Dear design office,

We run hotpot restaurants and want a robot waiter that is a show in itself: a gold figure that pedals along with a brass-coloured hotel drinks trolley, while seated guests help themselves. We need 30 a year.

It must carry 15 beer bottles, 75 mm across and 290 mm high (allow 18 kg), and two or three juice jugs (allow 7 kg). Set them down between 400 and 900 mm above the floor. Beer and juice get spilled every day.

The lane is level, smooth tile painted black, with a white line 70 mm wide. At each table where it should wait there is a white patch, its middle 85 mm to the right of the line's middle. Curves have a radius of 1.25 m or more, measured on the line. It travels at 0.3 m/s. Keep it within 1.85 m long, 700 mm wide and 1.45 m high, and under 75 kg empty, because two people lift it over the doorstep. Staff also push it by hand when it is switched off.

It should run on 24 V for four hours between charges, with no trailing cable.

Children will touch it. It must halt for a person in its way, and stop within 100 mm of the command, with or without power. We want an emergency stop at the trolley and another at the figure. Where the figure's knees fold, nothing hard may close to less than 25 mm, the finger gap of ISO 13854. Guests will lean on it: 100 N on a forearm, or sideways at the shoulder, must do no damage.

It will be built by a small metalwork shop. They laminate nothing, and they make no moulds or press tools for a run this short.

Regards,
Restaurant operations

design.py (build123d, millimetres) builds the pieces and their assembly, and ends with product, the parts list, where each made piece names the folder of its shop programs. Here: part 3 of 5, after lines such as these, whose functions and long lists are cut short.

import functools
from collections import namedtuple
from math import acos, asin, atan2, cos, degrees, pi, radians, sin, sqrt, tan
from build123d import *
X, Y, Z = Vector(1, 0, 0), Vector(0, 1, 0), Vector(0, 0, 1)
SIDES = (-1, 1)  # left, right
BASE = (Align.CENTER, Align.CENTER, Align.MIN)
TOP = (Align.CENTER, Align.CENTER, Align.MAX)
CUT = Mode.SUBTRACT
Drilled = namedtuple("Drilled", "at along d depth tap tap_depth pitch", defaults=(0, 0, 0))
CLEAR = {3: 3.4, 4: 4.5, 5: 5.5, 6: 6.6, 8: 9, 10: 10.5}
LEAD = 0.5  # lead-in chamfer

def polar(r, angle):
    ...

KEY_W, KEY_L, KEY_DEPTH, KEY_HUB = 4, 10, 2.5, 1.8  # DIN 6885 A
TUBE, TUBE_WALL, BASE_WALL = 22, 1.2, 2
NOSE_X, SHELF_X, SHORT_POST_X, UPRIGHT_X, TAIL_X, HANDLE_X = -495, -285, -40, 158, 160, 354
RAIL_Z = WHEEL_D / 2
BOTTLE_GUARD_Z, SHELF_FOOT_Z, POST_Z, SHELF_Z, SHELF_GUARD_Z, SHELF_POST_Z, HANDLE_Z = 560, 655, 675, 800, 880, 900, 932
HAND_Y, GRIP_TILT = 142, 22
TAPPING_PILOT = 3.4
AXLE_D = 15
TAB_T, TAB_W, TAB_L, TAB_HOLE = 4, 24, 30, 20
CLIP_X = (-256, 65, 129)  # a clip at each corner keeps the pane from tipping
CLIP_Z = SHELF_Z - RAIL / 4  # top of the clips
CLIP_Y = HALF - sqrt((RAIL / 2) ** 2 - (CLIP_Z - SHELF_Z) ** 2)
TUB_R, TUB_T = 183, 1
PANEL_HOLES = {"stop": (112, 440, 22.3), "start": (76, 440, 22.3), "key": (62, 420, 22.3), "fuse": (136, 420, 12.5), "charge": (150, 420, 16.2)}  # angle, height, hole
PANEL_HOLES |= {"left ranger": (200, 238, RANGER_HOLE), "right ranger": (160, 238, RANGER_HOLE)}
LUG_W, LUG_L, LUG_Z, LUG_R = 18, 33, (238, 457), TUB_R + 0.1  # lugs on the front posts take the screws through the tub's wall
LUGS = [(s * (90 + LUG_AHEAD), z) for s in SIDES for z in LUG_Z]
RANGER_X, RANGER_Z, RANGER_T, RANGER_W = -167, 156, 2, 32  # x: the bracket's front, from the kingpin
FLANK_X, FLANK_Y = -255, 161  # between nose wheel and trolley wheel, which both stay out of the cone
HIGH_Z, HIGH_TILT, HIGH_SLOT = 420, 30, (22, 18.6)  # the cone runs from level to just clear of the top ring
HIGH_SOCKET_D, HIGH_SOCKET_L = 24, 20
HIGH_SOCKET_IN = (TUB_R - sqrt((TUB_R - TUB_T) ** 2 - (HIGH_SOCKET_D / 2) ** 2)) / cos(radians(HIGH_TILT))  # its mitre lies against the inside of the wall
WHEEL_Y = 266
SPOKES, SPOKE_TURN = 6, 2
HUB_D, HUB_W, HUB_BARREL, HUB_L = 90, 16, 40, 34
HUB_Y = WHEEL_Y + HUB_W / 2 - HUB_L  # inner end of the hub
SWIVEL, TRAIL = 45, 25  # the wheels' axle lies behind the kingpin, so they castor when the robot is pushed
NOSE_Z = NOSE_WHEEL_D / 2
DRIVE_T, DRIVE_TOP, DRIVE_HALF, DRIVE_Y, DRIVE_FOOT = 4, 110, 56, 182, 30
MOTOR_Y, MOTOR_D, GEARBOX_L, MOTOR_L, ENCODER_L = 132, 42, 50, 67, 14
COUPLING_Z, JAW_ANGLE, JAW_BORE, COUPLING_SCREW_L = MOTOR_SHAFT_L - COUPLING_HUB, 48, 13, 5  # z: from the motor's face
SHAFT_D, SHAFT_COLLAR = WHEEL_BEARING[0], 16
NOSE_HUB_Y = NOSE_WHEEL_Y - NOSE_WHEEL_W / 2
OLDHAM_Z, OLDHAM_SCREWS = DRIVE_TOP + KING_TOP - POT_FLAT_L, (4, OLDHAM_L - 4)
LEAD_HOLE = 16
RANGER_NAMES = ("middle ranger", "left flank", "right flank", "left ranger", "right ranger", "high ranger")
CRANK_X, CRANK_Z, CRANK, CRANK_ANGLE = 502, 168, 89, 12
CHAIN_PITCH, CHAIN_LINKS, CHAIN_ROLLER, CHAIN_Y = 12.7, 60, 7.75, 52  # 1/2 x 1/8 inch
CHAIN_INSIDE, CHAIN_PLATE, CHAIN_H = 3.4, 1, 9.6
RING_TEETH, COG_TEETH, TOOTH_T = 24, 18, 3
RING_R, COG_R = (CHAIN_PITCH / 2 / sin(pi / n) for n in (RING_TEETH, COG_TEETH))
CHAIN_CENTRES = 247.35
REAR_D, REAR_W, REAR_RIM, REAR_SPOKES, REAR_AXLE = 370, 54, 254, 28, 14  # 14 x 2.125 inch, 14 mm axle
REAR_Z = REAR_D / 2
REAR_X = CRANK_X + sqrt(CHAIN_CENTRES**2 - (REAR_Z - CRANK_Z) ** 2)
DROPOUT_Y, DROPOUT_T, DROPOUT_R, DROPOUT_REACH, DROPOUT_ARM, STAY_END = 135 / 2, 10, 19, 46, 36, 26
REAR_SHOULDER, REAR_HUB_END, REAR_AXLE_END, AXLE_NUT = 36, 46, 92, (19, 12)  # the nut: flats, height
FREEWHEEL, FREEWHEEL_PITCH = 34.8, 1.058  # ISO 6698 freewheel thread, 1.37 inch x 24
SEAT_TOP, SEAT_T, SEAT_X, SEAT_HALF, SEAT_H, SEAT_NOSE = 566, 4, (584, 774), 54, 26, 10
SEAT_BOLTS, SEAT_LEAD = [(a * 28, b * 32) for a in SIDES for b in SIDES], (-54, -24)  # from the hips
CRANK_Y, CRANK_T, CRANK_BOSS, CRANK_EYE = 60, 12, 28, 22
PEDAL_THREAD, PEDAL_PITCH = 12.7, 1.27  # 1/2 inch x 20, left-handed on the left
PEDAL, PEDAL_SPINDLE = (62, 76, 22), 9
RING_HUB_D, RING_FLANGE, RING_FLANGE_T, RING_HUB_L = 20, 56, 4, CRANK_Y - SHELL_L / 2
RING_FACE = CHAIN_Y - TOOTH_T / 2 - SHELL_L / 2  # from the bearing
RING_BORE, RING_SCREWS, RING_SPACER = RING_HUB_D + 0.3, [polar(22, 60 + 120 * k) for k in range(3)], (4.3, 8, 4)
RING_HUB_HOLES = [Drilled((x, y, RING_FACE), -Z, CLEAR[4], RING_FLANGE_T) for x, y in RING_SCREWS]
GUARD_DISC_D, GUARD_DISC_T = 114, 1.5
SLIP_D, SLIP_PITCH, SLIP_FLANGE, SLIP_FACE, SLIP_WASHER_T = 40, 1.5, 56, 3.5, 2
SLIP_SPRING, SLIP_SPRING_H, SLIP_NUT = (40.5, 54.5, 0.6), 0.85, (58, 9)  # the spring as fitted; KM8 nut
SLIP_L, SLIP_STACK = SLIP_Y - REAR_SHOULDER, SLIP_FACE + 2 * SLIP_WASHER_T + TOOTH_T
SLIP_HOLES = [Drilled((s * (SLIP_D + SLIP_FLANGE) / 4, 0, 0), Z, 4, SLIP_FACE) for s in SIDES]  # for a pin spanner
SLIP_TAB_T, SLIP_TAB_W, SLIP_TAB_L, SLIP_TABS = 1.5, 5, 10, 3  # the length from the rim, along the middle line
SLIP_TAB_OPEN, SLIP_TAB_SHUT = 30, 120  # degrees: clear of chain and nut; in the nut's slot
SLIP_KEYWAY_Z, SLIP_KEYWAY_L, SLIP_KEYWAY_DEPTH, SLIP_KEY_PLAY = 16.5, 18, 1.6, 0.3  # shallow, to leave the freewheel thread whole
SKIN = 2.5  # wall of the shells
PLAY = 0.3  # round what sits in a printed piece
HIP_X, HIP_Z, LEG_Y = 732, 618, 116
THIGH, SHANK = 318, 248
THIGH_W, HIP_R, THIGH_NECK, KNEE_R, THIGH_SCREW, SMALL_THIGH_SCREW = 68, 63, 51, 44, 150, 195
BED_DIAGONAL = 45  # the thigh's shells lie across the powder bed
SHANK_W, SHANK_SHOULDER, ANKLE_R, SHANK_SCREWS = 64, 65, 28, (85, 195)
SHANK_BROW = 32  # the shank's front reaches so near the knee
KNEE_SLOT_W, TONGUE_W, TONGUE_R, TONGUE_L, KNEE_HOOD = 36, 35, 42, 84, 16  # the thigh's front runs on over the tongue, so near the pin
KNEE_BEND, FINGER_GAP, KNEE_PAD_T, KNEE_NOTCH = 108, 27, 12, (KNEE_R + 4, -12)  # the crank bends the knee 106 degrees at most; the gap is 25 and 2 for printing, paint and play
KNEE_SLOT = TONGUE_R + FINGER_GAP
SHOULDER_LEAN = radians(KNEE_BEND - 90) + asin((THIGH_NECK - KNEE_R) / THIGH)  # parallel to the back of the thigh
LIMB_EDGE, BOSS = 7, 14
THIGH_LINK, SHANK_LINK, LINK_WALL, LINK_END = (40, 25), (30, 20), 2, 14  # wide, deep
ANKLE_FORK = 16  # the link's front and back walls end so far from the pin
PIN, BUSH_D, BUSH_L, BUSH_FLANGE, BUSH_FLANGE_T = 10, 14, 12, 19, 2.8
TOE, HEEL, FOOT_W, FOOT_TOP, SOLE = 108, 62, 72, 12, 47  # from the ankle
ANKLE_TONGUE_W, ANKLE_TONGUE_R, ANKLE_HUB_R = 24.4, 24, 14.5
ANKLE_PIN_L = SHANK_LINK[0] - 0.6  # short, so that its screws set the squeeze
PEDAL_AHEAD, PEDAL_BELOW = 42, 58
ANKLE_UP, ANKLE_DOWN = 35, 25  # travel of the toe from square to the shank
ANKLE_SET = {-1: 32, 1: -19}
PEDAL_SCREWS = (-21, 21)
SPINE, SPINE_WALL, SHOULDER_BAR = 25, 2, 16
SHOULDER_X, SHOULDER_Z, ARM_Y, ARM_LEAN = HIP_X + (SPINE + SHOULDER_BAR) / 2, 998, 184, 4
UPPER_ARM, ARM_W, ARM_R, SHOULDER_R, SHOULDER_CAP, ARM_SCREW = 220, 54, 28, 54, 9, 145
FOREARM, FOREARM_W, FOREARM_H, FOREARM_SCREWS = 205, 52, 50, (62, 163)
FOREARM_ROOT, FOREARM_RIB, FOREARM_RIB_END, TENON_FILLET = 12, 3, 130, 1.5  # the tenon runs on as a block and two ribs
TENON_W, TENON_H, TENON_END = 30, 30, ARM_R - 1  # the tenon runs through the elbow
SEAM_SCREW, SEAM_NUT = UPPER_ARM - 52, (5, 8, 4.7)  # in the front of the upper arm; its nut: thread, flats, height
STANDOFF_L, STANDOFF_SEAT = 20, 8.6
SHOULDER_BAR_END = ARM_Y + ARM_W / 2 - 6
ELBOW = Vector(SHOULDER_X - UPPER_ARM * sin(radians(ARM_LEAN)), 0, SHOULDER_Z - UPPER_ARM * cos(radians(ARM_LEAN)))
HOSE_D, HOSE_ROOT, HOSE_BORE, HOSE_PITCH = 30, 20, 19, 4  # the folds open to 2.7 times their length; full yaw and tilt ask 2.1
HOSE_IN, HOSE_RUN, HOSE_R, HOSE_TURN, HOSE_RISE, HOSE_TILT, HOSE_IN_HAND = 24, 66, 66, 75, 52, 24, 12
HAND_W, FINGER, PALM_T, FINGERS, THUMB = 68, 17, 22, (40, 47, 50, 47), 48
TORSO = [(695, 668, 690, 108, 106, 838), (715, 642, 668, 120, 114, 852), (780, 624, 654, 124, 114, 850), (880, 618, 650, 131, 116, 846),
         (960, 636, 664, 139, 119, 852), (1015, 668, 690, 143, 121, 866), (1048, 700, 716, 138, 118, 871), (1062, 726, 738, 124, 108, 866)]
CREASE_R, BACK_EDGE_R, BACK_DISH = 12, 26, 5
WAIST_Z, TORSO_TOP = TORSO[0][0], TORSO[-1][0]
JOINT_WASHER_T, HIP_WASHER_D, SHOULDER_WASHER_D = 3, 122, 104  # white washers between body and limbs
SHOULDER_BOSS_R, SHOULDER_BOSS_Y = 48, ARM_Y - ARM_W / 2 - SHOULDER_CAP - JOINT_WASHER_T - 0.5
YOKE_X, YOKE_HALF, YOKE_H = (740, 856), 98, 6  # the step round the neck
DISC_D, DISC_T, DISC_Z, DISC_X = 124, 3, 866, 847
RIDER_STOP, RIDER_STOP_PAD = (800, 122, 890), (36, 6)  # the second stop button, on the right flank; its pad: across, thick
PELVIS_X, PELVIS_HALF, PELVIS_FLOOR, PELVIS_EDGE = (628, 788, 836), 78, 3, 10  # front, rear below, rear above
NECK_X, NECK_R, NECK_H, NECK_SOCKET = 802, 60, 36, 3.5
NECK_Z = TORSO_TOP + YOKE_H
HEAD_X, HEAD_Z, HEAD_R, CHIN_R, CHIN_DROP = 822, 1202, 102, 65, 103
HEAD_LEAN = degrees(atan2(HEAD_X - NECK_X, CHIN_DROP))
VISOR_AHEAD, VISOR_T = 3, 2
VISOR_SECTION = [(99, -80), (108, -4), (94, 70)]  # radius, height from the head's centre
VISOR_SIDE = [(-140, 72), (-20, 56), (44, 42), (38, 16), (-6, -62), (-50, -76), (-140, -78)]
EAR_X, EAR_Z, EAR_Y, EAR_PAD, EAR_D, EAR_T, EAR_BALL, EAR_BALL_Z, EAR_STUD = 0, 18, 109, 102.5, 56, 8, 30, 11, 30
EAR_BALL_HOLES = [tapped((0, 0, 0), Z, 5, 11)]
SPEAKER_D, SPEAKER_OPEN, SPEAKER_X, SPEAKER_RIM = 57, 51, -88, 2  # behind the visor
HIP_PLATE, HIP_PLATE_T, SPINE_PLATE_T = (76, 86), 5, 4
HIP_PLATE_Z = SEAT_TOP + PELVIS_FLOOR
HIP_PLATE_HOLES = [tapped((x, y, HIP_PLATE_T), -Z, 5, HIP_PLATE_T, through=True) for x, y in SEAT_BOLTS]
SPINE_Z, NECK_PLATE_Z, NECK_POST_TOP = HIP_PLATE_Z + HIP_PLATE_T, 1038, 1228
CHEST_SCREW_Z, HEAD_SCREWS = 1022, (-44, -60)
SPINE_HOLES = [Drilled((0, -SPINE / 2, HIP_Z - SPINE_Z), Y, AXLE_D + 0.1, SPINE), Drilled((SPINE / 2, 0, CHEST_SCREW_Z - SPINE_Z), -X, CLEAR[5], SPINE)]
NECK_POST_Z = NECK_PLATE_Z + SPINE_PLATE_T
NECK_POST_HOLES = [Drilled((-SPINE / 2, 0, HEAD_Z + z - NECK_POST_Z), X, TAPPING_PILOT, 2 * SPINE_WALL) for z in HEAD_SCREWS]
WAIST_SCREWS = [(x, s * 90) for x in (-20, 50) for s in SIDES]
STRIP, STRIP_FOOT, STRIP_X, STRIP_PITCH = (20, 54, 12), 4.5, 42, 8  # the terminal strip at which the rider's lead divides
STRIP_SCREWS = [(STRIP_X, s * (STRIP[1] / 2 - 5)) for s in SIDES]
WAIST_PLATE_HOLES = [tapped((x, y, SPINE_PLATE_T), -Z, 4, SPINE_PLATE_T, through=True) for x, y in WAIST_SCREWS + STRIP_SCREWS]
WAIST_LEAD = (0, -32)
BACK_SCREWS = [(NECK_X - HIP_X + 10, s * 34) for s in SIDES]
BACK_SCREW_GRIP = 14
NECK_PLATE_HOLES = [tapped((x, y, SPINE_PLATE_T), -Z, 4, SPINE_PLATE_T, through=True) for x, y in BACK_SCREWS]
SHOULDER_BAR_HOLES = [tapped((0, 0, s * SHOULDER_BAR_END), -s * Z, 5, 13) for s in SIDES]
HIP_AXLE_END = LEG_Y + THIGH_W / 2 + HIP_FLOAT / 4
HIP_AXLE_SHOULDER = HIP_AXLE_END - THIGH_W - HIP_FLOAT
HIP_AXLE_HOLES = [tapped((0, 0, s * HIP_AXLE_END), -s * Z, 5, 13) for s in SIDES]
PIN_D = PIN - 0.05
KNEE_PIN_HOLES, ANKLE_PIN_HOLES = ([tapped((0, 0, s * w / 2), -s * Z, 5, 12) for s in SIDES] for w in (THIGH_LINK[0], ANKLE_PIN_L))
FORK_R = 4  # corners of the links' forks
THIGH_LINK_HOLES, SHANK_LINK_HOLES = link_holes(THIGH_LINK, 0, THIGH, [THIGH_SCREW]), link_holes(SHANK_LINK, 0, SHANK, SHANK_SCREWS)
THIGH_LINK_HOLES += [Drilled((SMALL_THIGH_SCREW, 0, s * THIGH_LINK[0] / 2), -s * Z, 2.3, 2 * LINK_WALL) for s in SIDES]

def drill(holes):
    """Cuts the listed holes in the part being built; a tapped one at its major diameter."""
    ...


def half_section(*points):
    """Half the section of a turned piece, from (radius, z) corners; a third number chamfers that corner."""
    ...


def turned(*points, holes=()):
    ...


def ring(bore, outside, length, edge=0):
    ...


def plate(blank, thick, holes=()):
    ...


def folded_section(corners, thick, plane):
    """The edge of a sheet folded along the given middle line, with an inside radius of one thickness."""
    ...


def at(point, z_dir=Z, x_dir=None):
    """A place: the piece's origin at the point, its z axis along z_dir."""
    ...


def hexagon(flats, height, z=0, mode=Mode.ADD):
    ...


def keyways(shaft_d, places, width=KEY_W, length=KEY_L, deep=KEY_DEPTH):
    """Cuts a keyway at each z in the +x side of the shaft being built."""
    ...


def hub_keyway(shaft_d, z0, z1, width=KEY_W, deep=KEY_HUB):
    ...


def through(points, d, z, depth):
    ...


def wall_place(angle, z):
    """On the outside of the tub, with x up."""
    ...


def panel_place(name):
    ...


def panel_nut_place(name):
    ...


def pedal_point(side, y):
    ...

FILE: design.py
def make_chainring_hub():
    bore, nose, r, back = SHAFT_D / 2 + 0.01, SHAFT_COLLAR / 2 + 1, RING_HUB_D / 2, RING_FACE - RING_FLANGE_T
    with BuildPart() as hub:
        revolve(half_section((bore, 0), (nose, 0), (nose, 1), (r, 1), (r, back), (RING_FLANGE / 2, back, LEAD), (RING_FLANGE / 2, RING_FACE, LEAD), (r, RING_FACE),
                             (r, RING_HUB_L, LEAD), (bore, RING_HUB_L)), Axis.Z)
        hub_keyway(SHAFT_D, 0, RING_HUB_L)
        drill(RING_HUB_HOLES)
    return hub.part


def guard_disc_blank():
    with BuildSketch() as blank:
        Circle(GUARD_DISC_D / 2)
        Circle(RING_BORE / 2, mode=CUT)
        with Locations(RING_SCREWS):
            Circle(CLEAR[4] / 2, mode=CUT)
    return blank.sketch


def make_guard_disc():
    return plate(guard_disc_blank(), GUARD_DISC_T)


def slip_hub(bore):
    """A sleeve for the rear hub's freewheel thread, with the given bore; the flange's outer face lies on z = 0."""
    r = SLIP_D / 2
    return turned((bore / 2, 0), (SLIP_FLANGE / 2, 0, LEAD), (SLIP_FLANGE / 2, SLIP_FACE), (r, SLIP_FACE), (r, SLIP_L, 0.7), (bore / 2, SLIP_L), holes=SLIP_HOLES)


def make_slip_hub():
    with BuildPart() as hub:
        add(slip_hub(FREEWHEEL))
        keyways(SLIP_D, [SLIP_KEYWAY_Z], length=SLIP_KEYWAY_L, deep=SLIP_KEYWAY_DEPTH)
    return hub.part


def make_friction_washer():
    return ring(SLIP_D + 0.4, SLIP_FLANGE, SLIP_WASHER_T)


def tab_washer_blank(tab_l):
    """The key and the first tab lie on +x; the tabs stand tab_l beyond the rim."""
    with BuildSketch() as blank:
        Circle(SLIP_FLANGE / 2)
        with PolarLocations(0, SLIP_TABS):
            Rectangle(SLIP_FLANGE / 2 + tab_l, SLIP_TAB_W, align=(Align.MIN, Align.CENTER))
        Circle((SLIP_D + SLIP_KEY_PLAY) / 2, mode=CUT)
        with Locations(((SLIP_D + SLIP_KEY_PLAY) / 2 - SLIP_KEYWAY_DEPTH, 0)):
            Rectangle(2 * SLIP_KEYWAY_DEPTH, KEY_W - SLIP_KEY_PLAY, align=(Align.MIN, Align.CENTER))
    return blank.sketch


def tab_washer(first_tab):
    """The friction face lies on z = 0; the first tab is bent by the given angle, and the others stand open."""
    with BuildPart() as washer:
        extrude(tab_washer_blank(0), SLIP_TAB_T)
        for k in range(SLIP_TABS):
            angle = SLIP_TAB_OPEN if k else first_tab
            setback, arc = 1.5 * SLIP_TAB_T * tan(radians(angle) / 2), 1.5 * SLIP_TAB_T * radians(angle)
            corner = Vector(SLIP_FLANGE / 2 + setback, SLIP_TAB_T / 2)
            fold = [(SLIP_FLANGE / 2 - SLIP_TAB_T, SLIP_TAB_T / 2), corner, corner + Vector(polar(setback + SLIP_TAB_L - arc, angle))]
            extrude(folded_section(fold, SLIP_TAB_T, Plane.XZ.rotated((0, 0, 360 * k / SLIP_TABS))), SLIP_TAB_W / 2, both=True)
    return washer.part


def make_tab_washer():
    return tab_washer(SLIP_TAB_SHUT)


def make_slip_spring():
    """A disc spring as fitted: its outer edge stands on z = 0."""
    bore, r, thick = SLIP_SPRING[0] / 2, SLIP_SPRING[1] / 2, SLIP_SPRING[2]
    return turned((bore, SLIP_SPRING_H - thick), (r - 1, 0), (r, 0), (r, thick), (bore + 1, SLIP_SPRING_H), (bore, SLIP_SPRING_H))


def make_slip_nut():
    d, high = SLIP_NUT
    with BuildPart() as nut:
        add(ring(SLIP_D, d, high, 1))
        with PolarLocations(d / 2, 4):  # for a hook spanner
            Box(5, 6, high, align=BASE, mode=CUT)
    return nut.part


def sprocket_blank(teeth, bore, screws=()):
    """A gap between two teeth points along +x."""
    pitch_r = CHAIN_PITCH / 2 / sin(pi / teeth)
    with BuildSketch() as blank:
        Circle(pitch_r + 2.6)
        with PolarLocations(pitch_r, teeth):
            Circle(CHAIN_ROLLER / 2 + 0.15, mode=CUT)
            Polygon((-1.37, -3.78), (5, -6.1), (5, 6.1), (-1.37, 3.78), align=None, mode=CUT)
        Circle(bore / 2, mode=CUT)
        for screw in screws:
            with Locations(screw):
                Circle(CLEAR[4] / 2, mode=CUT)
    return blank.sketch


def chainring_blank():
    return sprocket_blank(RING_TEETH, RING_BORE, RING_SCREWS)


def make_chainring():
    return plate(chainring_blank(), TOOTH_T)


def chain_pins():
    """The pins in turn, with the ring at the origin and the cog on the x axis; one of them lies on the line of the cranks."""
    lean = asin((RING_R - COG_R) / CHAIN_CENTRES)
    run, wrap = CHAIN_CENTRES * cos(lean) / CHAIN_PITCH, COG_TEETH * (0.5 - lean / pi)
    cranks = 90 + CRANK_ANGLE - degrees(atan2(REAR_Z - CRANK_Z, REAR_X - CRANK_X))
    first = (2 * run + wrap + (degrees(lean) - 90 - cranks) * RING_TEETH / 360) % 1
    pins = []
    for k in (first + link for link in range(CHAIN_LINKS)):
        if k < run:
            pins.append(Vector(sin(lean), cos(lean)) * RING_R + Vector(cos(lean), -sin(lean)) * k * CHAIN_PITCH)
        elif k < run + wrap:
            pins.append(Vector(CHAIN_CENTRES, 0) + Vector(polar(COG_R, 90 - degrees(lean) - (k - run) * 360 / COG_TEETH)))
        elif k < 2 * run + wrap:
            pins.append(Vector(CHAIN_CENTRES + COG_R * sin(lean), -COG_R * cos(lean)) - Vector(cos(lean), sin(lean)) * (k - run - wrap) * CHAIN_PITCH)
        else:
            pins.append(Vector(polar(RING_R, degrees(lean) - 90 - (k - 2 * run - wrap) * 360 / RING_TEETH)))
    return pins


def cog_turn():
    """The angle at which the cog's gaps take the chain's rollers."""
    pin = max(chain_pins(), key=lambda p: p.X)
    return degrees(atan2(pin.Y, pin.X - CHAIN_CENTRES))


def make_chain():
    pins = chain_pins()
    links = [Location((a + b) / 2, (0, 0, degrees(atan2(b.Y - a.Y, b.X - a.X)))) for a, b in zip(pins, pins[1:] + pins[:1])]
    with BuildPart() as chain:
        with Locations(pins):
            Cylinder(CHAIN_ROLLER / 2, CHAIN_INSIDE + 3 * CHAIN_PLATE)
        for k in (0, 1):  # inner and outer plates
            offset_z = CHAIN_INSIDE / 2 + k * (CHAIN_PLATE + 0.1)
            with BuildSketch(Plane.XY.offset(offset_z), Plane.XY.offset(-offset_z - CHAIN_PLATE)):
                with Locations(links[k::2]):
                    SlotCenterToCenter(CHAIN_PITCH, CHAIN_H)
            extrude(amount=CHAIN_PLATE)
    return chain.part


def make_rear_wheel():
    rim, flange, flange_z = REAR_RIM / 2, 28, 28
    with BuildPart() as wheel:
        bore = REAR_AXLE / 2 + 0.1
        end = [(14, flange_z - 3), (flange, flange_z - 2), (flange, flange_z + 2), (21, flange_z + 3), (21, REAR_SHOULDER), (FREEWHEEL / 2, REAR_SHOULDER),
               (FREEWHEEL / 2, REAR_HUB_END), (bore, REAR_HUB_END)]
        revolve(half_section(*[(r, -z) for r, z in end[::-1]], *end), Axis.Z)
        revolve(half_section((rim - 7, -14, 4), (rim + 6, -14), (rim + 6, -12), (rim, -12), (rim, 12), (rim + 6, 12), (rim + 6, 14), (rim - 7, 14, 4)), Axis.Z)
        for k in range(REAR_SPOKES):
            side, angle = SIDES[k % 2], 360 * k / REAR_SPOKES
            root = Vector(*polar(flange - 4, angle + (55 if k % 4 < 2 else -55)), side * flange_z)
            spoke = Vector(*polar(rim - 4, angle), side * 2) - root
            with Locations(Plane(root, z_dir=spoke)):
                Cylinder(1.2, spoke.length, align=BASE)
    return wheel.part


def make_rear_tyre():
    rim, crown = REAR_RIM / 2, (REAR_D - REAR_W) / 2
    with BuildPart() as tyre:
        with BuildSketch(Plane.XZ):
            with Locations((crown, 0)):
                Circle(REAR_W / 2)
            with Locations((rim + 6, 0)):
                Rectangle(12, 24)
            with Locations((rim + 3, -17), (rim + 3, 17)):
                Rectangle(6, 10, mode=CUT)
            with Locations((crown, 0)):
                Circle(REAR_W / 2 - 4, mode=CUT)
                with PolarLocations(REAR_W / 2, 4, -39, 104):  # tread
                    Rectangle(4, 2.5, mode=CUT)
        revolve(axis=Axis.Z)
    return tyre.part


def rear_cog_blank():
    return sprocket_blank(COG_TEETH, SLIP_D + 0.3)


def make_rear_cog():
    return plate(rear_cog_blank(), TOOTH_T)


def make_rear_axle():
    end = [(REAR_AXLE / 2, REAR_HUB_END + 0.2), (12, REAR_HUB_END + 0.2), (12, DROPOUT_Y), (REAR_AXLE / 2, DROPOUT_Y), (REAR_AXLE / 2, REAR_AXLE_END, 0.8), (0, REAR_AXLE_END)]
    return turned(*[(r, -z, *edge) for r, z, *edge in end[::-1]], *end)


def make_axle_nut():
    with BuildPart() as nut:
        hexagon(*AXLE_NUT)
        Cylinder(14, 2, align=BASE)
        Cylinder(REAR_AXLE / 2, AXLE_NUT[1], align=BASE, mode=CUT)
    return nut.part


def make_pedal_spindle():
    """The origin is the crank's outer face; z points away from it."""
    inside = LEG_Y - PEDAL[1] / 2 - CRANK_Y - CRANK_T - 0.3
    with BuildPart() as spindle:
        revolve(half_section((0, -11), (PEDAL_THREAD / 2, -11, 0.8), (PEDAL_THREAD / 2, 0), (PEDAL_SPINDLE / 2, 0), (PEDAL_SPINDLE / 2, inside + PEDAL[1] + 0.6), (7, inside + PEDAL[1] + 0.6), (7, inside + PEDAL[1] + 4, 1), (0, inside + PEDAL[1] + 4)), Axis.Z)
        hexagon(15, inside)
    return spindle.part


def make_pedal():
    long, wide, high = PEDAL
    with BuildPart() as pedal:
        Box(long, wide, high)
        fillet(pedal.edges().filter_by(Axis.Y), 4)
        with Locations([(a * 16.5, b * 20, 0) for a in SIDES for b in SIDES]):  # the cage's windows
            Box(17, 24, high, mode=CUT)
        with Locations([(a * long / 2, b * 20, 0) for a in SIDES for b in SIDES]):
            Box(16, 18, 9, mode=CUT)
        Cylinder(PEDAL_SPINDLE / 2 + 0.1, wide, rotation=(90, 0, 0), mode=CUT)
        drill(through([(x, 0) for x in PEDAL_SCREWS], CLEAR[5], high / 2, high))
    return pedal.part


# ---------------------------------------------------------------- rider: limbs
def half_shell(outline, width, solid=None):
    """Half a limb: a tray that stands on its rim at z = 0, with a rounded outer edge; it isn't hollowed within the sketch solid."""
    with BuildPart() as shell:
        extrude(outline, width / 2)
        fillet(shell.faces().sort_by(Axis.Z)[-1].edges(), LIMB_EDGE)
        with BuildPart(mode=CUT) as room:
            with BuildSketch():
                add(outline)
                offset(amount=-SKIN, kind=Kind.INTERSECTION)
            extrude(amount=width / 2 - SKIN)
            fillet(room.faces().sort_by(Axis.Z)[-1].edges(), LIMB_EDGE - SKIN)
            if solid:
                extrude(solid, width / 2, dir=Z, mode=CUT)
    return shell.part


def boss(x, z0, z1, hole, d=BOSS):
    with Locations((x, 0, z0)):
        Cylinder(d / 2, z1 - z0 - 1, align=BASE)
        Cylinder(hole / 2, z1 - z0, align=BASE, mode=CUT)


def keyhole(head_r, neck, length, end_r, blend):
    """Outline of a limb: a round head at the origin, and a shaft along x to a round end."""
    with BuildSketch() as outline:
        slope = asin((neck - end_r) / length)
        end = (length + end_r * sin(slope), end_r * cos(slope))
        with BuildLine():
            Polyline(end, (0, neck), (0, -neck), (end[0], -end[1]))
            ThreePointArc((end[0], -end[1]), (length + end_r, 0), end)
        make_face()
        with Locations(Rot(0, 0, 180)):
            Circle(head_r)
        fillet(outline.vertices().filter_by_position(Axis.X, 1, head_r), blend)
    return outline.sketch


def thigh_shell():
    """The front of the thigh lies toward -y."""
    top, link = THIGH_W / 2, THIGH_LINK[0] / 2
    with BuildPart() as shell:
        add(half_shell(keyhole(HIP_R, THIGH_NECK, THIGH, KNEE_R, 90), THIGH_W))
        boss(0, link + BUSH_FLANGE_T, top, PIN + 2 * PLAY, BUSH_FLANGE + 3)
        boss(THIGH_SCREW, link, top, CLEAR[4])
        boss(SMALL_THIGH_SCREW, link, top, CLEAR[3], BOSS - 4)
        boss(THIGH, link, top, CLEAR[5], BOSS + 4)
        for x in (HIP_R, THIGH - KNEE_SLOT - SKIN):  # ribs that cradle the link
            with Locations((x, 0, 0)):
                Box(SKIN, 2 * (THIGH_NECK - (THIGH_NECK - KNEE_R) * x / THIGH) - SKIN, top - LIMB_EDGE, align=BASE)
                Box(SKIN, THIGH_LINK[1] + 2 * PLAY, link + PLAY, align=BASE, mode=CUT)
        with BuildSketch():  # the knee's fork
            with Locations((THIGH, 0)):
                Rectangle(2 * KNEE_SLOT, 4 * KNEE_R)
            with Locations((THIGH - KNEE_HOOD, -KNEE_R / 2)):
                Rectangle(KNEE_SLOT, 2 * KNEE_R, align=Align.MAX, mode=CUT)
        extrude(amount=KNEE_SLOT_W / 2, mode=CUT)
    return shell.part


def make_thigh_shell():
    with BuildPart() as shell:
        add(thigh_shell(), rotation=(0, 0, BED_DIAGONAL))
    return shell.part


def make_thigh_shell_b():
    with BuildPart() as shell:
        add(mirrored(thigh_shell()), rotation=(0, 0, BED_DIAGONAL))
    return shell.part


def shank_shoulder(y):
    """The point of the shank's hard shoulder at y."""
    return (KNEE_R + FINGER_GAP) / cos(SHOULDER_LEAN) + y * tan(SHOULDER_LEAN), y


def knee_tongue(wall=0):
    """The tongue that fills the knee's fork, or with a wall the room in it; its back falls away from the fork's root."""
    r, end, back = TONGUE_R - wall, TONGUE_L + wall, 180 - KNEE_BEND
    with BuildSketch() as tongue:
        Circle(r)
        Polygon((0, -r), (SHANK_BROW + 2 * SKIN, -r), (end, 4 - r), (end, (r - polar(end, back)[0]) / sin(radians(back))), polar(r, back), align=None)
    return tongue.sketch


def knee_pad_blank():
    with BuildSketch() as blank:
        edge = KNEE_R - 4
        Polygon(KNEE_NOTCH, shank_shoulder(KNEE_NOTCH[1]), shank_shoulder(edge), (SHANK_SHOULDER, edge), align=None)
        fillet(blank.vertices().group_by(Axis.Y)[-1].sort_by(Axis.X)[0], 4)
    return blank.sketch


def make_knee_pad():
    return plate(knee_pad_blank(), KNEE_PAD_T)


def make_shank_shell_a():
    """The front of the shank lies toward -y."""
    top, link = SHANK_W / 2, SHANK_LINK[0] / 2
    with BuildPart() as shell:
        with BuildSketch(mode=Mode.PRIVATE) as outline:
            slope = asin((KNEE_R - ANKLE_R) / (SHANK - SHANK_SHOULDER))
            end = (SHANK + ANKLE_R * sin(slope), ANKLE_R * cos(slope))
            with BuildLine():
                Polyline((SHANK_SHOULDER, KNEE_R), end)
                ThreePointArc(end, (SHANK + ANKLE_R, 0), (end[0], -end[1]))
                Polyline((end[0], -end[1]), (0, -KNEE_R - 2), (0, KNEE_R), (SHANK_SHOULDER, KNEE_R))
            make_face()
        with BuildSketch(mode=Mode.PRIVATE) as shoulder:  # it follows the thigh's end, and falls away behind for the knee to bend
            with BuildLine():
                Polyline((-1, -2 * KNEE_R), (SHANK_BROW, -2 * KNEE_R), (SHANK_BROW, -KNEE_R + 6))
                RadiusArc((SHANK_BROW, -KNEE_R + 6), KNEE_NOTCH, -KNEE_R - 6)
                Polyline(KNEE_NOTCH, shank_shoulder(KNEE_NOTCH[1]), shank_shoulder(2 * KNEE_R), (-1, 2 * KNEE_R), (-1, -2 * KNEE_R))
            make_face()
        with BuildSketch(mode=Mode.PRIVATE) as wall:
            offset(shoulder.sketch, SKIN, kind=Kind.INTERSECTION)
        add(half_shell(outline.sketch, SHANK_W, wall.sketch))
        extrude(shoulder.sketch, top, dir=Z, mode=CUT)
        extrude(knee_tongue(), TONGUE_W / 2, dir=Z)
        extrude(knee_tongue(SKIN), link, dir=Z, mode=CUT)
        Cylinder(BUSH_FLANGE / 2 + 1, TONGUE_W, mode=CUT)
        for x in SHANK_SCREWS:
            boss(x, link, top, CLEAR[4])
        boss(SHANK, link, top, CLEAR[5], BOSS + 4)
        with Locations((SHANK + ANKLE_R - LINK_END, 0, 0)):
            Box(2 * ANKLE_R, 4 * ANKLE_R, SHANK_LINK[0] - 2, mode=CUT)  # the ankle's fork
    return shell.part


def make_shank_shell_b():
    return mirrored(make_shank_shell_a())


def leg_link(link, length, fork, holes):
    """Rectangular tube along x; at the far end only its two side walls run on."""
    wide, deep = link
    with BuildPart() as tube:
        with BuildSketch(Plane.YZ.offset(-LINK_END)):
            Rectangle(deep, wide)
            Rectangle(deep - 2 * LINK_WALL, wide - 2 * LINK_WALL, mode=CUT)
        extrude(amount=length + 2 * LINK_END)
        with BuildSketch(Plane.XZ):
            with Locations((length + fork, 0)):
                RectangleRounded(4 * fork, wide - 2 * LINK_WALL, FORK_R)
        extrude(amount=deep, both=True, mode=CUT)
        drill(holes)
    return tube.part


def make_thigh_link():
    return leg_link(THIGH_LINK, THIGH, KNEE_SLOT, THIGH_LINK_HOLES)


def make_shank_link():
    return leg_link(SHANK_LINK, SHANK, ANKLE_FORK, SHANK_LINK_HOLES)


def make_leg_bush():
    r = BUSH_D / 2 + 0.04
    return turned((PIN / 2 + 0.05, -BUSH_L), (r, -BUSH_L, LEAD), (r, 0), (BUSH_FLANGE / 2, 0), (BUSH_FLANGE / 2, BUSH_FLANGE_T), (PIN / 2 + 0.05, BUSH_FLANGE_T, 0.3))


def leg_pin(length, holes):
    return turned((0, -length / 2), (PIN_D / 2, -length / 2, LEAD), (PIN_D / 2, length / 2, LEAD), (0, length / 2), holes=holes)


def make_knee_pin():
    return leg_pin(THIGH_LINK[0], KNEE_PIN_HOLES)


def make_ankle_pin():
    return leg_pin(ANKLE_PIN_L, ANKLE_PIN_HOLES)


def make_foot():
    """The origin is the ankle; the toe points to -x."""
    corner = FORK_R - sqrt(FORK_R**2 - (FORK_R + LINK_WALL - (SHANK_LINK[0] - ANKLE_TONGUE_W) / 2) ** 2)
    wall_end = degrees(atan2(SHANK_LINK[1] / 2, ANKLE_FORK - corner))
    middle = (HEEL - TOE) / 2
    with BuildPart() as foot:
        with Locations((middle, 0, -SOLE)):
            Box(TOE + HEEL, FOOT_W, SOLE - FOOT_TOP, align=BASE)
        fillet(foot.edges().filter_by(Axis.Z), 10)
        fillet(foot.faces().sort_by(Axis.Z)[-1].edges(), LIMB_EDGE)
        with Locations((middle, 0, -SOLE)):  # hollow from below
            Box(TOE + HEEL - 12, FOOT_W - 12, SOLE - ANKLE_R - 4, align=BASE, mode=CUT)
        with Locations((-(TOE + ANKLE_R) / 2, 0, -SOLE)):
            Box(TOE - ANKLE_R - 12, FOOT_W - 12, SOLE - FOOT_TOP - 4, align=BASE, mode=CUT)
        with Locations([(x - PEDAL_AHEAD, 0, -SOLE) for x in PEDAL_SCREWS]):
            Box(BOSS, FOOT_W - 10, SOLE - FOOT_TOP - 3, align=BASE)
            Cylinder(3, 13, align=BASE, mode=CUT)  # M5 heat-set insert
        Cylinder(ANKLE_R + 1, FOOT_W, rotation=(90, 0, 0), mode=CUT)
        with BuildSketch(Plane.XZ):  # tongue; its shoulders meet the link's walls at the ends of the ankle's travel
            Circle(ANKLE_TONGUE_R)
            with Locations((0, -ANKLE_R / 2 - 2)):
                Rectangle(1.5 * ANKLE_TONGUE_R, ANKLE_R + 2)
            with BuildLine():
                Polyline((0, 0), polar(SOLE, 90 - wall_end - ANKLE_DOWN), (0, SOLE), polar(SOLE, 90 + wall_end + ANKLE_UP), close=True)
            make_face(mode=CUT)
            Circle(ANKLE_HUB_R)
            Circle(PIN / 2 + PLAY / 2, mode=CUT)
        extrude(amount=ANKLE_TONGUE_W / 2, both=True)
    return foot.part


def standoff_boss(x, top, foot=STANDOFF_L / 2 - 4):
    boss(x, foot, top, CLEAR[4])
    with Locations((x, 0, 0)):
        Cylinder(STANDOFF_SEAT / 2, STANDOFF_L, mode=CUT)


def upper_arm_shell(inner):
    top = ARM_W / 2
    with BuildPart() as shell:
        add(half_shell(keyhole(SHOULDER_R, ARM_R, UPPER_ARM, ARM_R, 20), ARM_W))
        standoff_boss(ARM_SCREW, top)
        boss(UPPER_ARM, TENON_W / 2, top, CLEAR[4])
        seat = top - SKIN if inner else SHOULDER_BAR_END - ARM_Y
        Cylinder(SHOULDER_BAR, top - 1, align=BASE)
        if inner:  # the shoulder's barrel runs on to the torso
            with Locations((0, 0, top - LIMB_EDGE)):
                Cylinder(SHOULDER_R - 0.5, SHOULDER_CAP + LIMB_EDGE, align=BASE)
            fillet(shell.faces().sort_by(Axis.Z)[-1].edges(), 4)
            with BuildSketch(Plane.XY.offset(top - LIMB_EDGE - 1)):
                Circle(SHOULDER_R - LIMB_EDGE)
                Circle(SHOULDER_BAR, mode=CUT)
            extrude(amount=SHOULDER_CAP + LIMB_EDGE + 1 - SKIN, mode=CUT)
            seat = top + SHOULDER_CAP
        Cylinder(CLEAR[5] / 2, top, align=BASE, mode=CUT)
        Box(SHOULDER_BAR + PLAY, SHOULDER_BAR + PLAY, seat, rotation=(0, 0, -ARM_LEAN if inner else ARM_LEAN), align=BASE, mode=CUT)
        with Locations(Location((UPPER_ARM, 0, 0), (0, 0, -ARM_LEAN if inner else ARM_LEAN))):
            with Locations([(0, s * ARM_R, 0) for s in SIDES]):
                Box(TENON_H + 2 * PLAY, ARM_R, TENON_W + 2 * PLAY, mode=CUT)  # windows for the forearm's tenon
        front, (_, flats, height) = 1 if inner else -1, SEAM_NUT
        with Locations((SEAM_SCREW, front * (ARM_R - SKIN - height / 2), 0)):  # the halves trap the seam screw's nut
            Box(flats + 2 * SKIN, height + 2 * SKIN - 1, flats, align=BASE)
            Box(flats + PLAY, height, 1.2 * flats, mode=CUT)
        drill([Drilled((SEAM_SCREW, front * ARM_R, 0), -front * Y, CLEAR[5], ARM_R / 2)])
    return shell.part


def make_left_arm_outer():
    return upper_arm_shell(inner=False)


def make_left_arm_inner():
    return upper_arm_shell(inner=True)


def mirrored(shape, plane=Plane.XZ):
    with BuildPart() as piece:
        add(shape)
        mirror(about=plane, mode=Mode.REPLACE)
    return piece.part


def make_right_arm_outer():
    return mirrored(make_left_arm_outer())


def make_right_arm_inner():
    return mirrored(make_left_arm_inner())


def make_forearm_shell():
    top, start = FOREARM_W / 2, ARM_R + 2
    with BuildPart() as shell:
        with BuildSketch(mode=Mode.PRIVATE) as outline:
            with Locations(((start + FOREARM) / 2, 0)):
                RectangleRounded(FOREARM - start, FOREARM_H, LIMB_EDGE + 1)
        with BuildSketch(mode=Mode.PRIVATE) as root:
            with Locations((start, 0)):
                Rectangle(FOREARM_ROOT, FOREARM_H, align=(Align.MIN, Align.CENTER))
            with Locations([(start, s * (TENON_H - FOREARM_RIB) / 2) for s in SIDES]):
                Rectangle(FOREARM_RIB_END - start, FOREARM_RIB, align=(Align.MIN, Align.CENTER))
        add(half_shell(outline.sketch, 2 * top, root.sketch))
        with BuildSketch():  # solid tenon; its end follows the round of the elbow
            Circle(TENON_END)
            Rectangle(start + 1, 2 * TENON_END, align=(Align.MIN, Align.CENTER))
            Rectangle(4 * start, TENON_H, mode=Mode.INTERSECT)
        extrude(amount=TENON_W / 2)
        face = shell.faces().filter_by(Plane.YZ).filter_by_position(Axis.X, start - 0.1, start + 0.1)[0]
        fillet(face.edges().filter_by_position(Axis.Y, -TENON_H / 2 - 0.1, TENON_H / 2 + 0.1).filter_by_position(Axis.Z, 1, TENON_W / 2 + 0.1), TENON_FILLET)
        Cylinder(CLEAR[4] / 2, TENON_W, mode=CUT)
        Cylinder(STANDOFF_SEAT / 2, STANDOFF_L, mode=CUT)
        for x in FOREARM_SCREWS:
            standoff_boss(x, top)
        with Locations((FOREARM - HOSE_IN + HOSE_PITCH, 0, 0)):  # rib that carries the hose
            Box(HOSE_PITCH, FOREARM_H - SKIN, top - LIMB_EDGE, align=BASE)
        with Locations((FOREARM, 0, 0)):
            Cylinder(HOSE_D / 2 + 0.1, 2 * HOSE_IN, rotation=(0, 90, 0), mode=CUT)
    return shell.part


def hose_path():
    """From inside the forearm along -x, and up to the wrist."""
    with BuildLine(Plane.XZ) as path:
        run = Line((HOSE_IN, 0), (-HOSE_RUN, 0))
        bend = JernArc(run @ 1, run % 1, HOSE_R, -HOSE_TURN)
        Line(bend @ 1, bend @ 1 + (bend % 1) * HOSE_RISE)
    return Wire(path.line.edges())


def make_wrist_hose():
    path = hose_path()
    folds = path.length - HOSE_IN - HOSE_IN_HAND  # between the plain cuffs
    steps = 2 * round(folds / HOSE_PITCH)
    stations = [(0, HOSE_D), *[(HOSE_IN + folds * k / steps, HOSE_ROOT if k % 2 else HOSE_D) for k in range(steps + 1)], (path.length, HOSE_D)]
    planes = [Plane(path @ (t / path.length), x_dir=Y, z_dir=path % (t / path.length)) for t, _ in stations]
    with BuildPart() as hose:
        for plane, (_, d) in zip(planes, stations):
            with BuildSketch(plane):
                Circle(d / 2)
        loft(ruled=True)
        with BuildSketch(planes[0]):
            Circle(HOSE_BORE / 2)
        sweep(path=path, mode=CUT)
    return hose.part


def hose_place(side):
    return Location((ELBOW.X - FOREARM, side * ARM_Y, ELBOW.Z), (side * HOSE_TILT, 0, 0))


def capsule(d, length):
    with BuildPart() as rod:
        Cylinder(d / 2, length, align=BASE)
        fillet(rod.edges().filter_by(GeomType.CIRCLE), 0.45 * d)
    return rod.part


def make_left_hand():
    """The origin lies on the handle's axis; the fingers curl over the bar and the thumb under it."""
    path, grip = hose_path(), TUBE / 2 + 0.15
    cuff = Plane(Pos(-HANDLE_X, HAND_Y, -HANDLE_Z) * hose_place(-1) * Plane(path @ 1, x_dir=Y, z_dir=path % 1).location)
    reach = grip + FINGER / 2 - 1
    with BuildPart() as hand:
        for depth in (HOSE_IN_HAND, 0):  # the cuff follows the hose from the mouth of its socket to the floor
            with BuildSketch(cuff.offset(-depth)):
                RectangleRounded(HOSE_D + 10, HOSE_D + 6, HOSE_D / 2 + 2)
        for x, z, lean, width, thick in ((36, -34, 22, HAND_W - 10, 34), (27, -4, 22, HAND_W, 32), (15, 16, 45, HAND_W + 2, PALM_T), (-1, reach + 1, 90, HAND_W + 1, FINGER + 2)):
            with BuildSketch(Plane((x, 0, z), x_dir=Y, z_dir=(-sin(radians(lean)), 0, cos(radians(lean))))):
                RectangleRounded(width, thick, 0.48 * thick)
        loft()
        mouth = Vector(-cos(radians(GRIP_TILT)), 0, -sin(radians(GRIP_TILT)))  # the way in which the grip is open
        across = Y.cross(mouth)
        digits = [(Y * (k - 1.5) * (FINGER - 1.5) + across * (reach + 1) - mouth * 6, mouth, length) for k, length in enumerate(FINGERS)]
        digits.append((Y * HAND_W / 5 - across * (reach + 1) + X * 26 - Z * 4, (mouth - X * 2).normalized(), THUMB))
        for root, way, length in digits:
            with Locations(Plane(root, z_dir=way)):
                add(capsule(FINGER, length))
        with BuildSketch(Plane((0, 0, 0), x_dir=mouth, z_dir=Y)):
            with Locations((HAND_W / 2, 0)):
                SlotCenterToCenter(HAND_W, 2 * grip)
        extrude(amount=HAND_W, both=True, mode=CUT)
        drill([Drilled((0, 0, 0), -mouth, TAPPING_PILOT, TUBE / 2 + 17)])
        with Locations(cuff):
            Cylinder(HOSE_D / 2 + 0.15, 2 * HOSE_IN_HAND, align=TOP, mode=CUT)
    return hand.part


def make_right_hand():
    return mirrored(make_left_hand())


# ---------------------------------------------------------------- rider: body and head
def torso_body(wall=0):
    """The torso about the shoulders' axis, or with a wall the room inside it."""
    with BuildPart() as torso:
        for k, (z, front, crease, half, back_half, back) in enumerate(TORSO):
            end = (k == 0) - (k == len(TORSO) - 1)
            inset = wall * (1.3 if k in (1, 5) else 1.7 if k == 6 else 1.1)
            front, crease, back = front + inset - SHOULDER_X, crease + inset - SHOULDER_X, back - inset - SHOULDER_X
            half, back_half = half - inset, back_half - inset
            with BuildSketch(Plane.XY.offset(z + end * wall - SHOULDER_Z)) as section:
                with BuildLine():
                    ThreePointArc((crease, -half), (front, 0), (crease, half))
                    Line((crease, half), (back, back_half))
                    ThreePointArc((back, back_half), (back - BACK_DISH, 0), (back, -back_half))
                    Line((back, -back_half), (crease, -half))
                make_face()
                fillet(section.vertices().group_by(Axis.X)[-1], BACK_EDGE_R - wall)
                fillet(section.vertices().group_by(Axis.X)[0], CREASE_R - wall)
        loft()
    return torso.part


@functools.cache
def torso_shell():
    hips, floor, top = HIP_X - SHOULDER_X, WAIST_Z - SHOULDER_Z, NECK_Z - SHOULDER_Z
    with BuildPart() as shell:
        add(torso_body())
        Cylinder(SHOULDER_BOSS_R, 2 * SHOULDER_BOSS_Y, rotation=(90, 0, 0))
        with BuildSketch(Plane.XY.offset(top - YOKE_H - 1)):
            with Locations((sum(YOKE_X) / 2 - SHOULDER_X, 0)):
                RectangleRounded(YOKE_X[1] - YOKE_X[0], 2 * YOKE_HALF, 20)
        extrude(amount=YOKE_H + 1)
        fillet(shell.faces().sort_by(Axis.Z)[-1].edges(), 4)
        with Locations(Plane((DISC_X - SHOULDER_X, 0, DISC_Z - SHOULDER_Z), z_dir=X)):  # flat seat for the disc
            Cylinder(DISC_D / 2 - 1, 8, align=TOP)
        add(torso_body(SKIN), mode=CUT)
        Box(SHOULDER_BAR + 2 * PLAY, 2 * ARM_Y, SHOULDER_BAR + 2 * PLAY, mode=CUT)
        with Locations((hips + 6, 0, floor)):  # opening for the spine and the lead
            Box(SPINE + 24, 2 * (10 - WAIST_LEAD[1]), 4 * SKIN, mode=CUT)
        drill(Drilled((hips + x, y, floor), Z, CLEAR[4], 2 * SKIN) for x, y in WAIST_SCREWS)
    return shell.part


def make_chest():
    post, z = HIP_X - SPINE / 2 - SHOULDER_X, CHEST_SCREW_Z - SHOULDER_Z
    with BuildPart() as chest:
        with Locations(Plane((post, 0, z), z_dir=-X)):  # post that the spine's screw draws back
            Cylinder(BOSS / 2 + 1, 3 * SPINE, align=BASE)
        add(torso_body(SKIN / 2), mode=Mode.INTERSECT)
        add(torso_shell())
        split(bisect_by=Plane.YZ, keep=Keep.BOTTOM)
        drill([Drilled((post, 0, z), -X, 6, 13)])
    return chest.part

def make_back():
    hips, plate_top, top = HIP_X - SHOULDER_X, NECK_POST_Z - SHOULDER_Z, NECK_Z - SHOULDER_Z
    with BuildPart() as back:
        add(torso_shell())
        split(bisect_by=Plane.YZ)
        with Locations([(hips + x, y, plate_top) for x, y in BACK_SCREWS]):  # screwed down under the neck
            Cylinder(BOSS / 2, top - plate_top - 1, align=BASE)
            Cylinder(CLEAR[4] / 2, top, align=BASE, mode=CUT)
        drill(Drilled((hips + x, y, plate_top + BACK_SCREW_GRIP), Z, 8.5, top) for x, y in BACK_SCREWS)
        with Locations((NECK_X - SHOULDER_X + SPINE / 2 + 1, 0, top)):
            Box(2 * NECK_R, SPINE + 2, 4 * YOKE_H, align=(Align.MAX, Align.CENTER, Align.CENTER), mode=CUT)
        across, thick = RIDER_STOP_PAD
        with Locations(Plane(Vector(RIDER_STOP) - (SHOULDER_X, 0, SHOULDER_Z), z_dir=Y)):  # flat pad for the stop button
            Cylinder(across / 2, thick, align=TOP)
            Cylinder(PANEL_HOLES["stop"][2] / 2, 2 * thick, align=TOP, mode=CUT)
            with Locations((0, 0, -thick)):
                Cylinder(across / 2 - 1, thick, align=TOP, mode=CUT)
    return back.part


def disc_blank():
    with BuildSketch() as blank:
        Circle(DISC_D / 2)
    return blank.sketch


def make_back_disc():
    return plate(disc_blank(), DISC_T)


def hip_washer_blank():
    with BuildSketch() as blank:
        Circle(HIP_WASHER_D / 2)
        Circle(AXLE_D / 2 + PLAY / 2, mode=CUT)
    return blank.sketch


def make_hip_washer():
    return plate(hip_washer_blank(), JOINT_WASHER_T)


def shoulder_washer_blank():
    with BuildSketch() as blank:
        Circle(SHOULDER_WASHER_D / 2)
        Rectangle(SHOULDER_BAR + PLAY, SHOULDER_BAR + PLAY, mode=CUT)
    return blank.sketch


def make_shoulder_washer():
    return plate(shoulder_washer_blank(), JOINT_WASHER_T)


def pelvis_body(wall=0):
    front, low, high = (x - HIP_X for x in PELVIS_X)
    bottom, top = SEAT_TOP - HIP_Z + (PELVIS_FLOOR if wall else 0), WAIST_Z - HIP_Z - 1
    with BuildPart() as pelvis:
        with BuildSketch(Plane.XZ) as side:
            with BuildLine():
                Polyline((front + wall, top), (front + wall, bottom), (low - wall, bottom), (high - wall, top), close=True)
            make_face()
            fillet(side.vertices().group_by(Axis.Y)[0], 2 * PELVIS_EDGE - wall)
        extrude(amount=PELVIS_HALF - wall, both=True)
        fillet([e for e in pelvis.edges() if abs(e.center().Y) > PELVIS_HALF / 2 and e.center().Z < top - 1], PELVIS_EDGE - wall)
    return pelvis.part


def make_pelvis():
    floor = HIP_PLATE_Z - HIP_Z
    with BuildPart() as pelvis:
        add(pelvis_body())
        add(pelvis_body(SKIN), mode=CUT)
        with BuildSketch(Plane.XZ):  # the hip axle drops into a slot behind each thigh
            with Locations((0, HIP_R)):
                SlotCenterToCenter(2 * HIP_R, AXLE_D + 1, rotation=90)
        extrude(amount=LEG_Y, both=True, mode=CUT)
        drill(through(SEAT_BOLTS, CLEAR[5], floor, PELVIS_FLOOR) + through([SEAT_LEAD], LEAD_HOLE + 8, floor, PELVIS_FLOOR))
    return pelvis.part


def head_body(wall=0):
    """An egg that leans back from the neck; the origin is the centre of the crown."""
    with BuildPart() as head:
        with BuildSketch(Plane.XZ.rotated((0, HEAD_LEAN, 0))):
            with BuildLine():
                crown = CenterArc((0, 0), HEAD_R - wall, 90, -90)
                chin = TangentArc(crown @ 1, (CHIN_R - wall, -CHIN_DROP + wall / 2), tangent=(0, -1))
                Polyline(chin @ 1, (0, -CHIN_DROP + wall / 2), crown @ 0)
            make_face()
        revolve(axis=Axis((0, 0, 0), (sin(radians(HEAD_LEAN)), 0, cos(radians(HEAD_LEAN)))))
        with Locations((NECK_X - HEAD_X, 0, NECK_Z - HEAD_Z + 2 * wall)):
            Cylinder(NECK_R - wall, 2 * NECK_H, align=BASE)
    return head.part


def make_head():
    neck, foot = NECK_X - HEAD_X, NECK_Z - HEAD_Z
    with BuildPart() as head:
        add(head_body())
        add(head_body(SKIN), mode=CUT)
        with Locations((neck, 0, foot + 1)):  # socket on the neck post
            Box(SPINE + 2 * NECK_SOCKET, SPINE + 2 * NECK_SOCKET, NECK_POST_TOP - NECK_Z - 1, align=BASE)
        with Locations((neck, 0, foot)):
            Box(SPINE + PLAY, SPINE + PLAY, NECK_POST_TOP - NECK_Z + 1, align=BASE, mode=CUT)
        drill(Drilled((neck, 0, z), -X, CLEAR[4], SPINE) for z in HEAD_SCREWS)
        drill(Drilled((neck - SPINE, 0, z), -X, 9, HEAD_R) for z in HEAD_SCREWS)  # for the driver, behind the visor
        with Locations(Plane((SPEAKER_X, 0, 0), z_dir=-X)):  # the loudspeaker's seat
            with Locations((0, 0, -SKIN)):
                Cylinder(SPEAKER_D / 2 + SKIN + PLAY, SKIN + 7.5, align=BASE)
            Cylinder(SPEAKER_D / 2 + PLAY, HEAD_R, align=BASE, mode=CUT)
            Cylinder(SPEAKER_OPEN / 2, 4 * SKIN, mode=CUT)
        for s in SIDES:
            with Locations(Plane((EAR_X, s * EAR_PAD, EAR_Z), z_dir=s * Y)):
                Cylinder(BOSS / 2 + 2, 14, align=TOP)
                Cylinder(3, 14, align=TOP, mode=CUT)  # M5 heat-set insert
    return head.part


def make_visor():
    with BuildPart() as visor:
        with BuildSketch(Plane.YZ.offset(-VISOR_AHEAD)):
            with BuildLine():
                outside = ThreePointArc(VISOR_SECTION)
                inside = ThreePointArc([(r - VISOR_T, z) for r, z in VISOR_SECTION])
                Line(outside @ 0, inside @ 0)
                Line(outside @ 1, inside @ 1)
            make_face()
        revolve(axis=Axis((-VISOR_AHEAD, 0, 0), Z), revolution_arc=180)
        extrude(visor.faces().filter_by(Plane.YZ), HEAD_R, dir=X)
        with BuildSketch(Plane.XZ) as side:
            with BuildLine():
                Polyline(VISOR_SIDE, close=True)
            make_face()
            fillet(side.vertices().filter_by_position(Axis.X, -HEAD_R, HEAD_R), 14)
        extrude(amount=2 * HEAD_R, both=True, mode=Mode.INTERSECT)
        for s in SIDES:  # flat lands under the ears
            with Locations(Plane((EAR_X, s * EAR_Y, EAR_Z), z_dir=s * Y)):
                Cylinder(EAR_D / 2 - 6, EAR_Y - EAR_PAD, align=TOP)
                Cylinder(CLEAR[5] / 2, 2 * EAR_T, mode=CUT)
    return visor.part


def make_speaker():
    """The origin is the back of the rim; the sound leaves along +z."""
    r = SPEAKER_D / 2
    return turned((0, -15), (14.5, -15, 1), (14.5, -7), (22.5, -7), (r - 3.5, 0), (r, 0), (r, SPEAKER_RIM), (r - 3.5, SPEAKER_RIM), (7, -4), (0, -2))


def make_ear_disc():
    return turned((CLEAR[5] / 2, 0), (EAR_D / 2, 0), (EAR_D / 2, EAR_T / 2, 2), (EAR_D / 3, EAR_T / 2), (EAR_D / 3, EAR_T, 3), (CLEAR[5] / 2, EAR_T))


def make_ear_ball():
    with BuildPart() as ball:
        with Locations((0, 0, EAR_BALL_Z)):
            Sphere(EAR_BALL / 2)
        split(bisect_by=Plane.XY)
        drill(EAR_BALL_HOLES)
    return ball.part


# ---------------------------------------------------------------- rider: skeleton
def square_tube(length, holes):
    with BuildPart() as tube:
        with BuildSketch():
            RectangleRounded(SPINE, SPINE, 2 * SPINE_WALL)
            RectangleRounded(SPINE - 2 * SPINE_WALL, SPINE - 2 * SPINE_WALL, SPINE_WALL, mode=CUT)
        extrude(amount=length)
        drill(holes)
    return tube.part


def make_spine():
    return square_tube(NECK_PLATE_Z - SPINE_Z, SPINE_HOLES)


def make_neck_post():
    return square_tube(NECK_POST_TOP - NECK_POST_Z, NECK_POST_HOLES)


def make_shoulder_bar():
    with BuildPart() as bar:
        Box(SHOULDER_BAR, SHOULDER_BAR, 2 * SHOULDER_BAR_END)
        drill(SHOULDER_BAR_HOLES)
    return bar.part


def make_hip_axle():
    end = [(AXLE_D / 2, HIP_AXLE_SHOULDER), (PIN_D / 2, HIP_AXLE_SHOULDER), (PIN_D / 2, HIP_AXLE_END, LEAD), (0, HIP_AXLE_END)]
    return turned(*[(r, -z, *edge) for r, z, *edge in end[::-1]], *end, holes=HIP_AXLE_HOLES)


def hip_plate_blank():
    with BuildSketch() as blank:
        RectangleRounded(*HIP_PLATE, 8)
    return blank.sketch


def make_hip_plate():
    return plate(hip_plate_blank(), HIP_PLATE_T, HIP_PLATE_HOLES)


def waist_plate_blank():
    (x0, y0), (x1, y1) = WAIST_SCREWS[0], WAIST_SCREWS[-1]
    with BuildSketch() as blank:
        with Locations(((x0 + x1) / 2, 0)):
            RectangleRounded(x1 - x0 + 16, y1 - y0 + 16, 8)
        Rectangle(SPINE + PLAY, SPINE + PLAY, mode=CUT)
        with Locations(WAIST_LEAD):
            Circle(LEAD_HOLE / 2, mode=CUT)
    return blank.sketch


def make_waist_plate():
    return plate(waist_plate_blank(), SPINE_PLATE_T, WAIST_PLATE_HOLES)


def make_terminal_strip():
    with BuildPart() as strip:
        Box(*STRIP[:2], STRIP_FOOT, align=BASE)
        Box(STRIP[0], 4 * STRIP_PITCH + 2, STRIP[2], align=BASE)
        drill(through([(0, y) for _, y in STRIP_SCREWS], CLEAR[4], STRIP_FOOT, STRIP_FOOT))
    return strip.part


def neck_plate_blank():
    front, rear, half = -SPINE / 2 - 6, BACK_SCREWS[1][0] + 10, BACK_SCREWS[1][1] + 9
    with BuildSketch() as blank:
        with Locations(((front + rear) / 2, 0)):
            RectangleRounded(rear - front, 2 * half, 8)
        with Locations((NECK_X - HIP_X, 0)):
            Circle(LEAD_HOLE / 2, mode=CUT)
    return blank.sketch


def make_neck_plate():
    return plate(neck_plate_blank(), SPINE_PLATE_T, NECK_PLATE_HOLES)


def leg(side):
    """Places of thigh, shank and foot: the four-bar from the hip to the pedal, for the ankle as it is set."""
    toe = radians(ANKLE_SET[side])
    ahead, below = PEDAL_AHEAD * cos(toe) + PEDAL_BELOW * sin(toe), SHANK + PEDAL_BELOW * cos(toe) - PEDAL_AHEAD * sin(toe)
    hip, pedal = Vector(HIP_X, side * LEG_Y, HIP_Z), pedal_point(side, LEG_Y)
    span = (pedal - hip).length
    down = lambda lean: Vector(-sin(lean), 0, -cos(lean))
    thigh = atan2(hip.X - pedal.X, hip.Z - pedal.Z) + acos((THIGH**2 + span**2 - ahead**2 - below**2) / (2 * THIGH * span))
    knee = hip + down(thigh) * THIGH
    shank = atan2(knee.X - pedal.X, knee.Z - pedal.Z) - atan2(ahead, below)
    return at(hip, -Y, down(thigh)), at(knee, -Y, down(shank)), Location(knee + down(shank) * SHANK, (0, degrees(shank + toe), 0))


# ---------------------------------------------------------------- places and names
def over(place, points, z, way=Z):
    """Places at points of a place's plane, z high, for fasteners whose heads look the given way."""
    return [place * at((x, y, z), way, X) for x, y in points]


def both_faces(place, z=0, x=0):
    return [place * Rot(flip, 0, 0) * Pos(x, 0, z) for flip in (0, 180)]


def axis_of(place, way=Z):
    return (place * Pos(way)).position - place.position


def along_stay(cut, side, distances):
    """Places along a frame tube, with x toward the given side."""
    along = axis_of(cut.place)
    return [at(cut.place.position + along * t, along, side - along * along.dot(side)) for t in distances]


def copies(*kinds, side=0):
    """Names of copies. A kind is a name, or a name and a count; side 1 takes the next so many."""
    kinds = [(kind, 1) if isinstance(kind, str) else kind for kind in kinds]
    return [f"{name}-{side * count + k + 1}" for name, count in kinds for k in range(count)]


def made(material, finish, *names):
    return {name: {"folder": name.lower().replace(" ", "_"), "material": material, "finish": finish} for name in names}


def standard(code, *names, **more):
    return {name: {"bought": code, **more} for name in names}


def bought(what, material, finish, grams, *threads, **more):
    return {"bought": what, "material": material, "finish": finish, "grams": grams, **({"threads": list(threads)} if threads else {}), **more}


def thread(male, d, pitch, start, end):
    start, end = ((0, 0, p) if isinstance(p, (int, float)) else p for p in (start, end))
    return {"male": male, "d": d, "pitch": pitch, "from": list(start), "to": list(end)}


def joined(how, one, others):
    return [[one, other, how] for other in others]


def paired(how, ones, others):
    return [[one, other, how] for one, other in zip(ones, others)]


def put(what, way=None, travel=40, side=0):
    names = [what] if isinstance(what, str) and what[0] == "@" else what if isinstance(what, list) else copies(what, side=side)
    return {"put": names, **({"from": list(Vector(way).normalized()), "travel": travel} if way else {})}


def built_aside(name, steps, way, travel):
    return [{"group": name, "steps": steps}, put("@" + name, way, travel)]


def hinge(name, on, point, axis=Y, **more):
    return {"name": name, "type": "hinge", "on": on, "moves": name, "at": list(point), "axis": list(axis), **more}


def cable(d, finish, *runs):
    """Each run is a body and the corners of the cable's way on it, which are rounded to 3.3 diameters; between two runs it hangs slack."""
    way = []
    for body, *corners in runs:
        corners = [Vector(corner) for corner in corners]
        ways = [(b - a).normalized() for a, b in zip(corners, corners[1:])]
        points = [(corners[0], ways[0])]
        for corner, before, after in zip(corners[1:], ways, ways[1:]):
            back = 3.3 * d * tan(radians(before.get_angle(after)) / 2)
            points += [(corner - before * back, before), (corner + after * back, after)] if back > 0.01 else [(corner, after)]
        way += [[body, list(point), list(heading)] for point, heading in points + [(corners[-1], ways[-1])]]
    return {"d": d, "finish": finish, "through": way}


if __name__ == "__main__":
    origin, nose, hips = Pos(0, 0, 0), Pos(NOSE_X, 0, 0), Pos(HIP_X, 0, 0)
    mouth = Vector(-cos(radians(GRIP_TILT)), 0, -sin(radians(GRIP_TILT)))
    clips = [at((x, s * CLIP_Y, CLIP_Z - TAB_T), Z, -s * Y) for s in SIDES for x in CLIP_X]
    hubs = [at((0, s * HUB_Y, RAIL_Z), s * Y, X) * Rot(0, 0, SPOKE_TURN) for s in SIDES]
    rims = [hub * Pos(0, 0, WHEEL_Y - HUB_Y) for hub in hubs]
    spokes = [rim * Rot(0, 0, 360 / SPOKES * k) * at((HUB_D / 2, 0, 0), X, Y) for rim in rims for k in range(SPOKES)]
    motors = [nose * at((TRAIL, s * MOTOR_Y, NOSE_Z), s * Y, -s * X) for s in SIDES]
    shafts = [motor * Pos(0, 0, DRIVE_Y - MOTOR_Y) for motor in motors]
    nose_hubs = [motor * Pos(0, 0, NOSE_HUB_Y - MOTOR_Y) for motor in motors]
    couplings = [motor * Pos(0, 0, COUPLING_Z) for motor in motors] + [shaft * at((0, 0, -DRIVE_T), -Z, X) for shaft in shafts]
    rangers = [nose * at((RANGER_X, 0, RANGER_Z), -X, Z), *[at((FLANK_X, s * FLANK_Y, RANGER_Z), s * Y, Z) for s in SIDES], panel_place("left ranger"), panel_place("right ranger"),
               wall_place(180, HIGH_Z) * Rot(0, HIGH_TILT, 0)]
    ranger_socket = rangers[-1] * Pos(0, 0, -HIGH_SOCKET_IN - HIGH_SOCKET_L)
    back_nuts = [ranger * at((0, 0, -RANGER_T), -Z, X) for ranger in rangers[:3]] + [*map(panel_nut_place, RANGER_NAMES[3:5]), ranger_socket * Rot(180, 0, 0)]
    lugs = [wall_place(a, z) * at((0, 0, LUG_R - TUB_R), Z, Y if a > 0 else -Y) for a, z in LUGS]
    oldham = nose * Pos(0, 0, OLDHAM_Z)
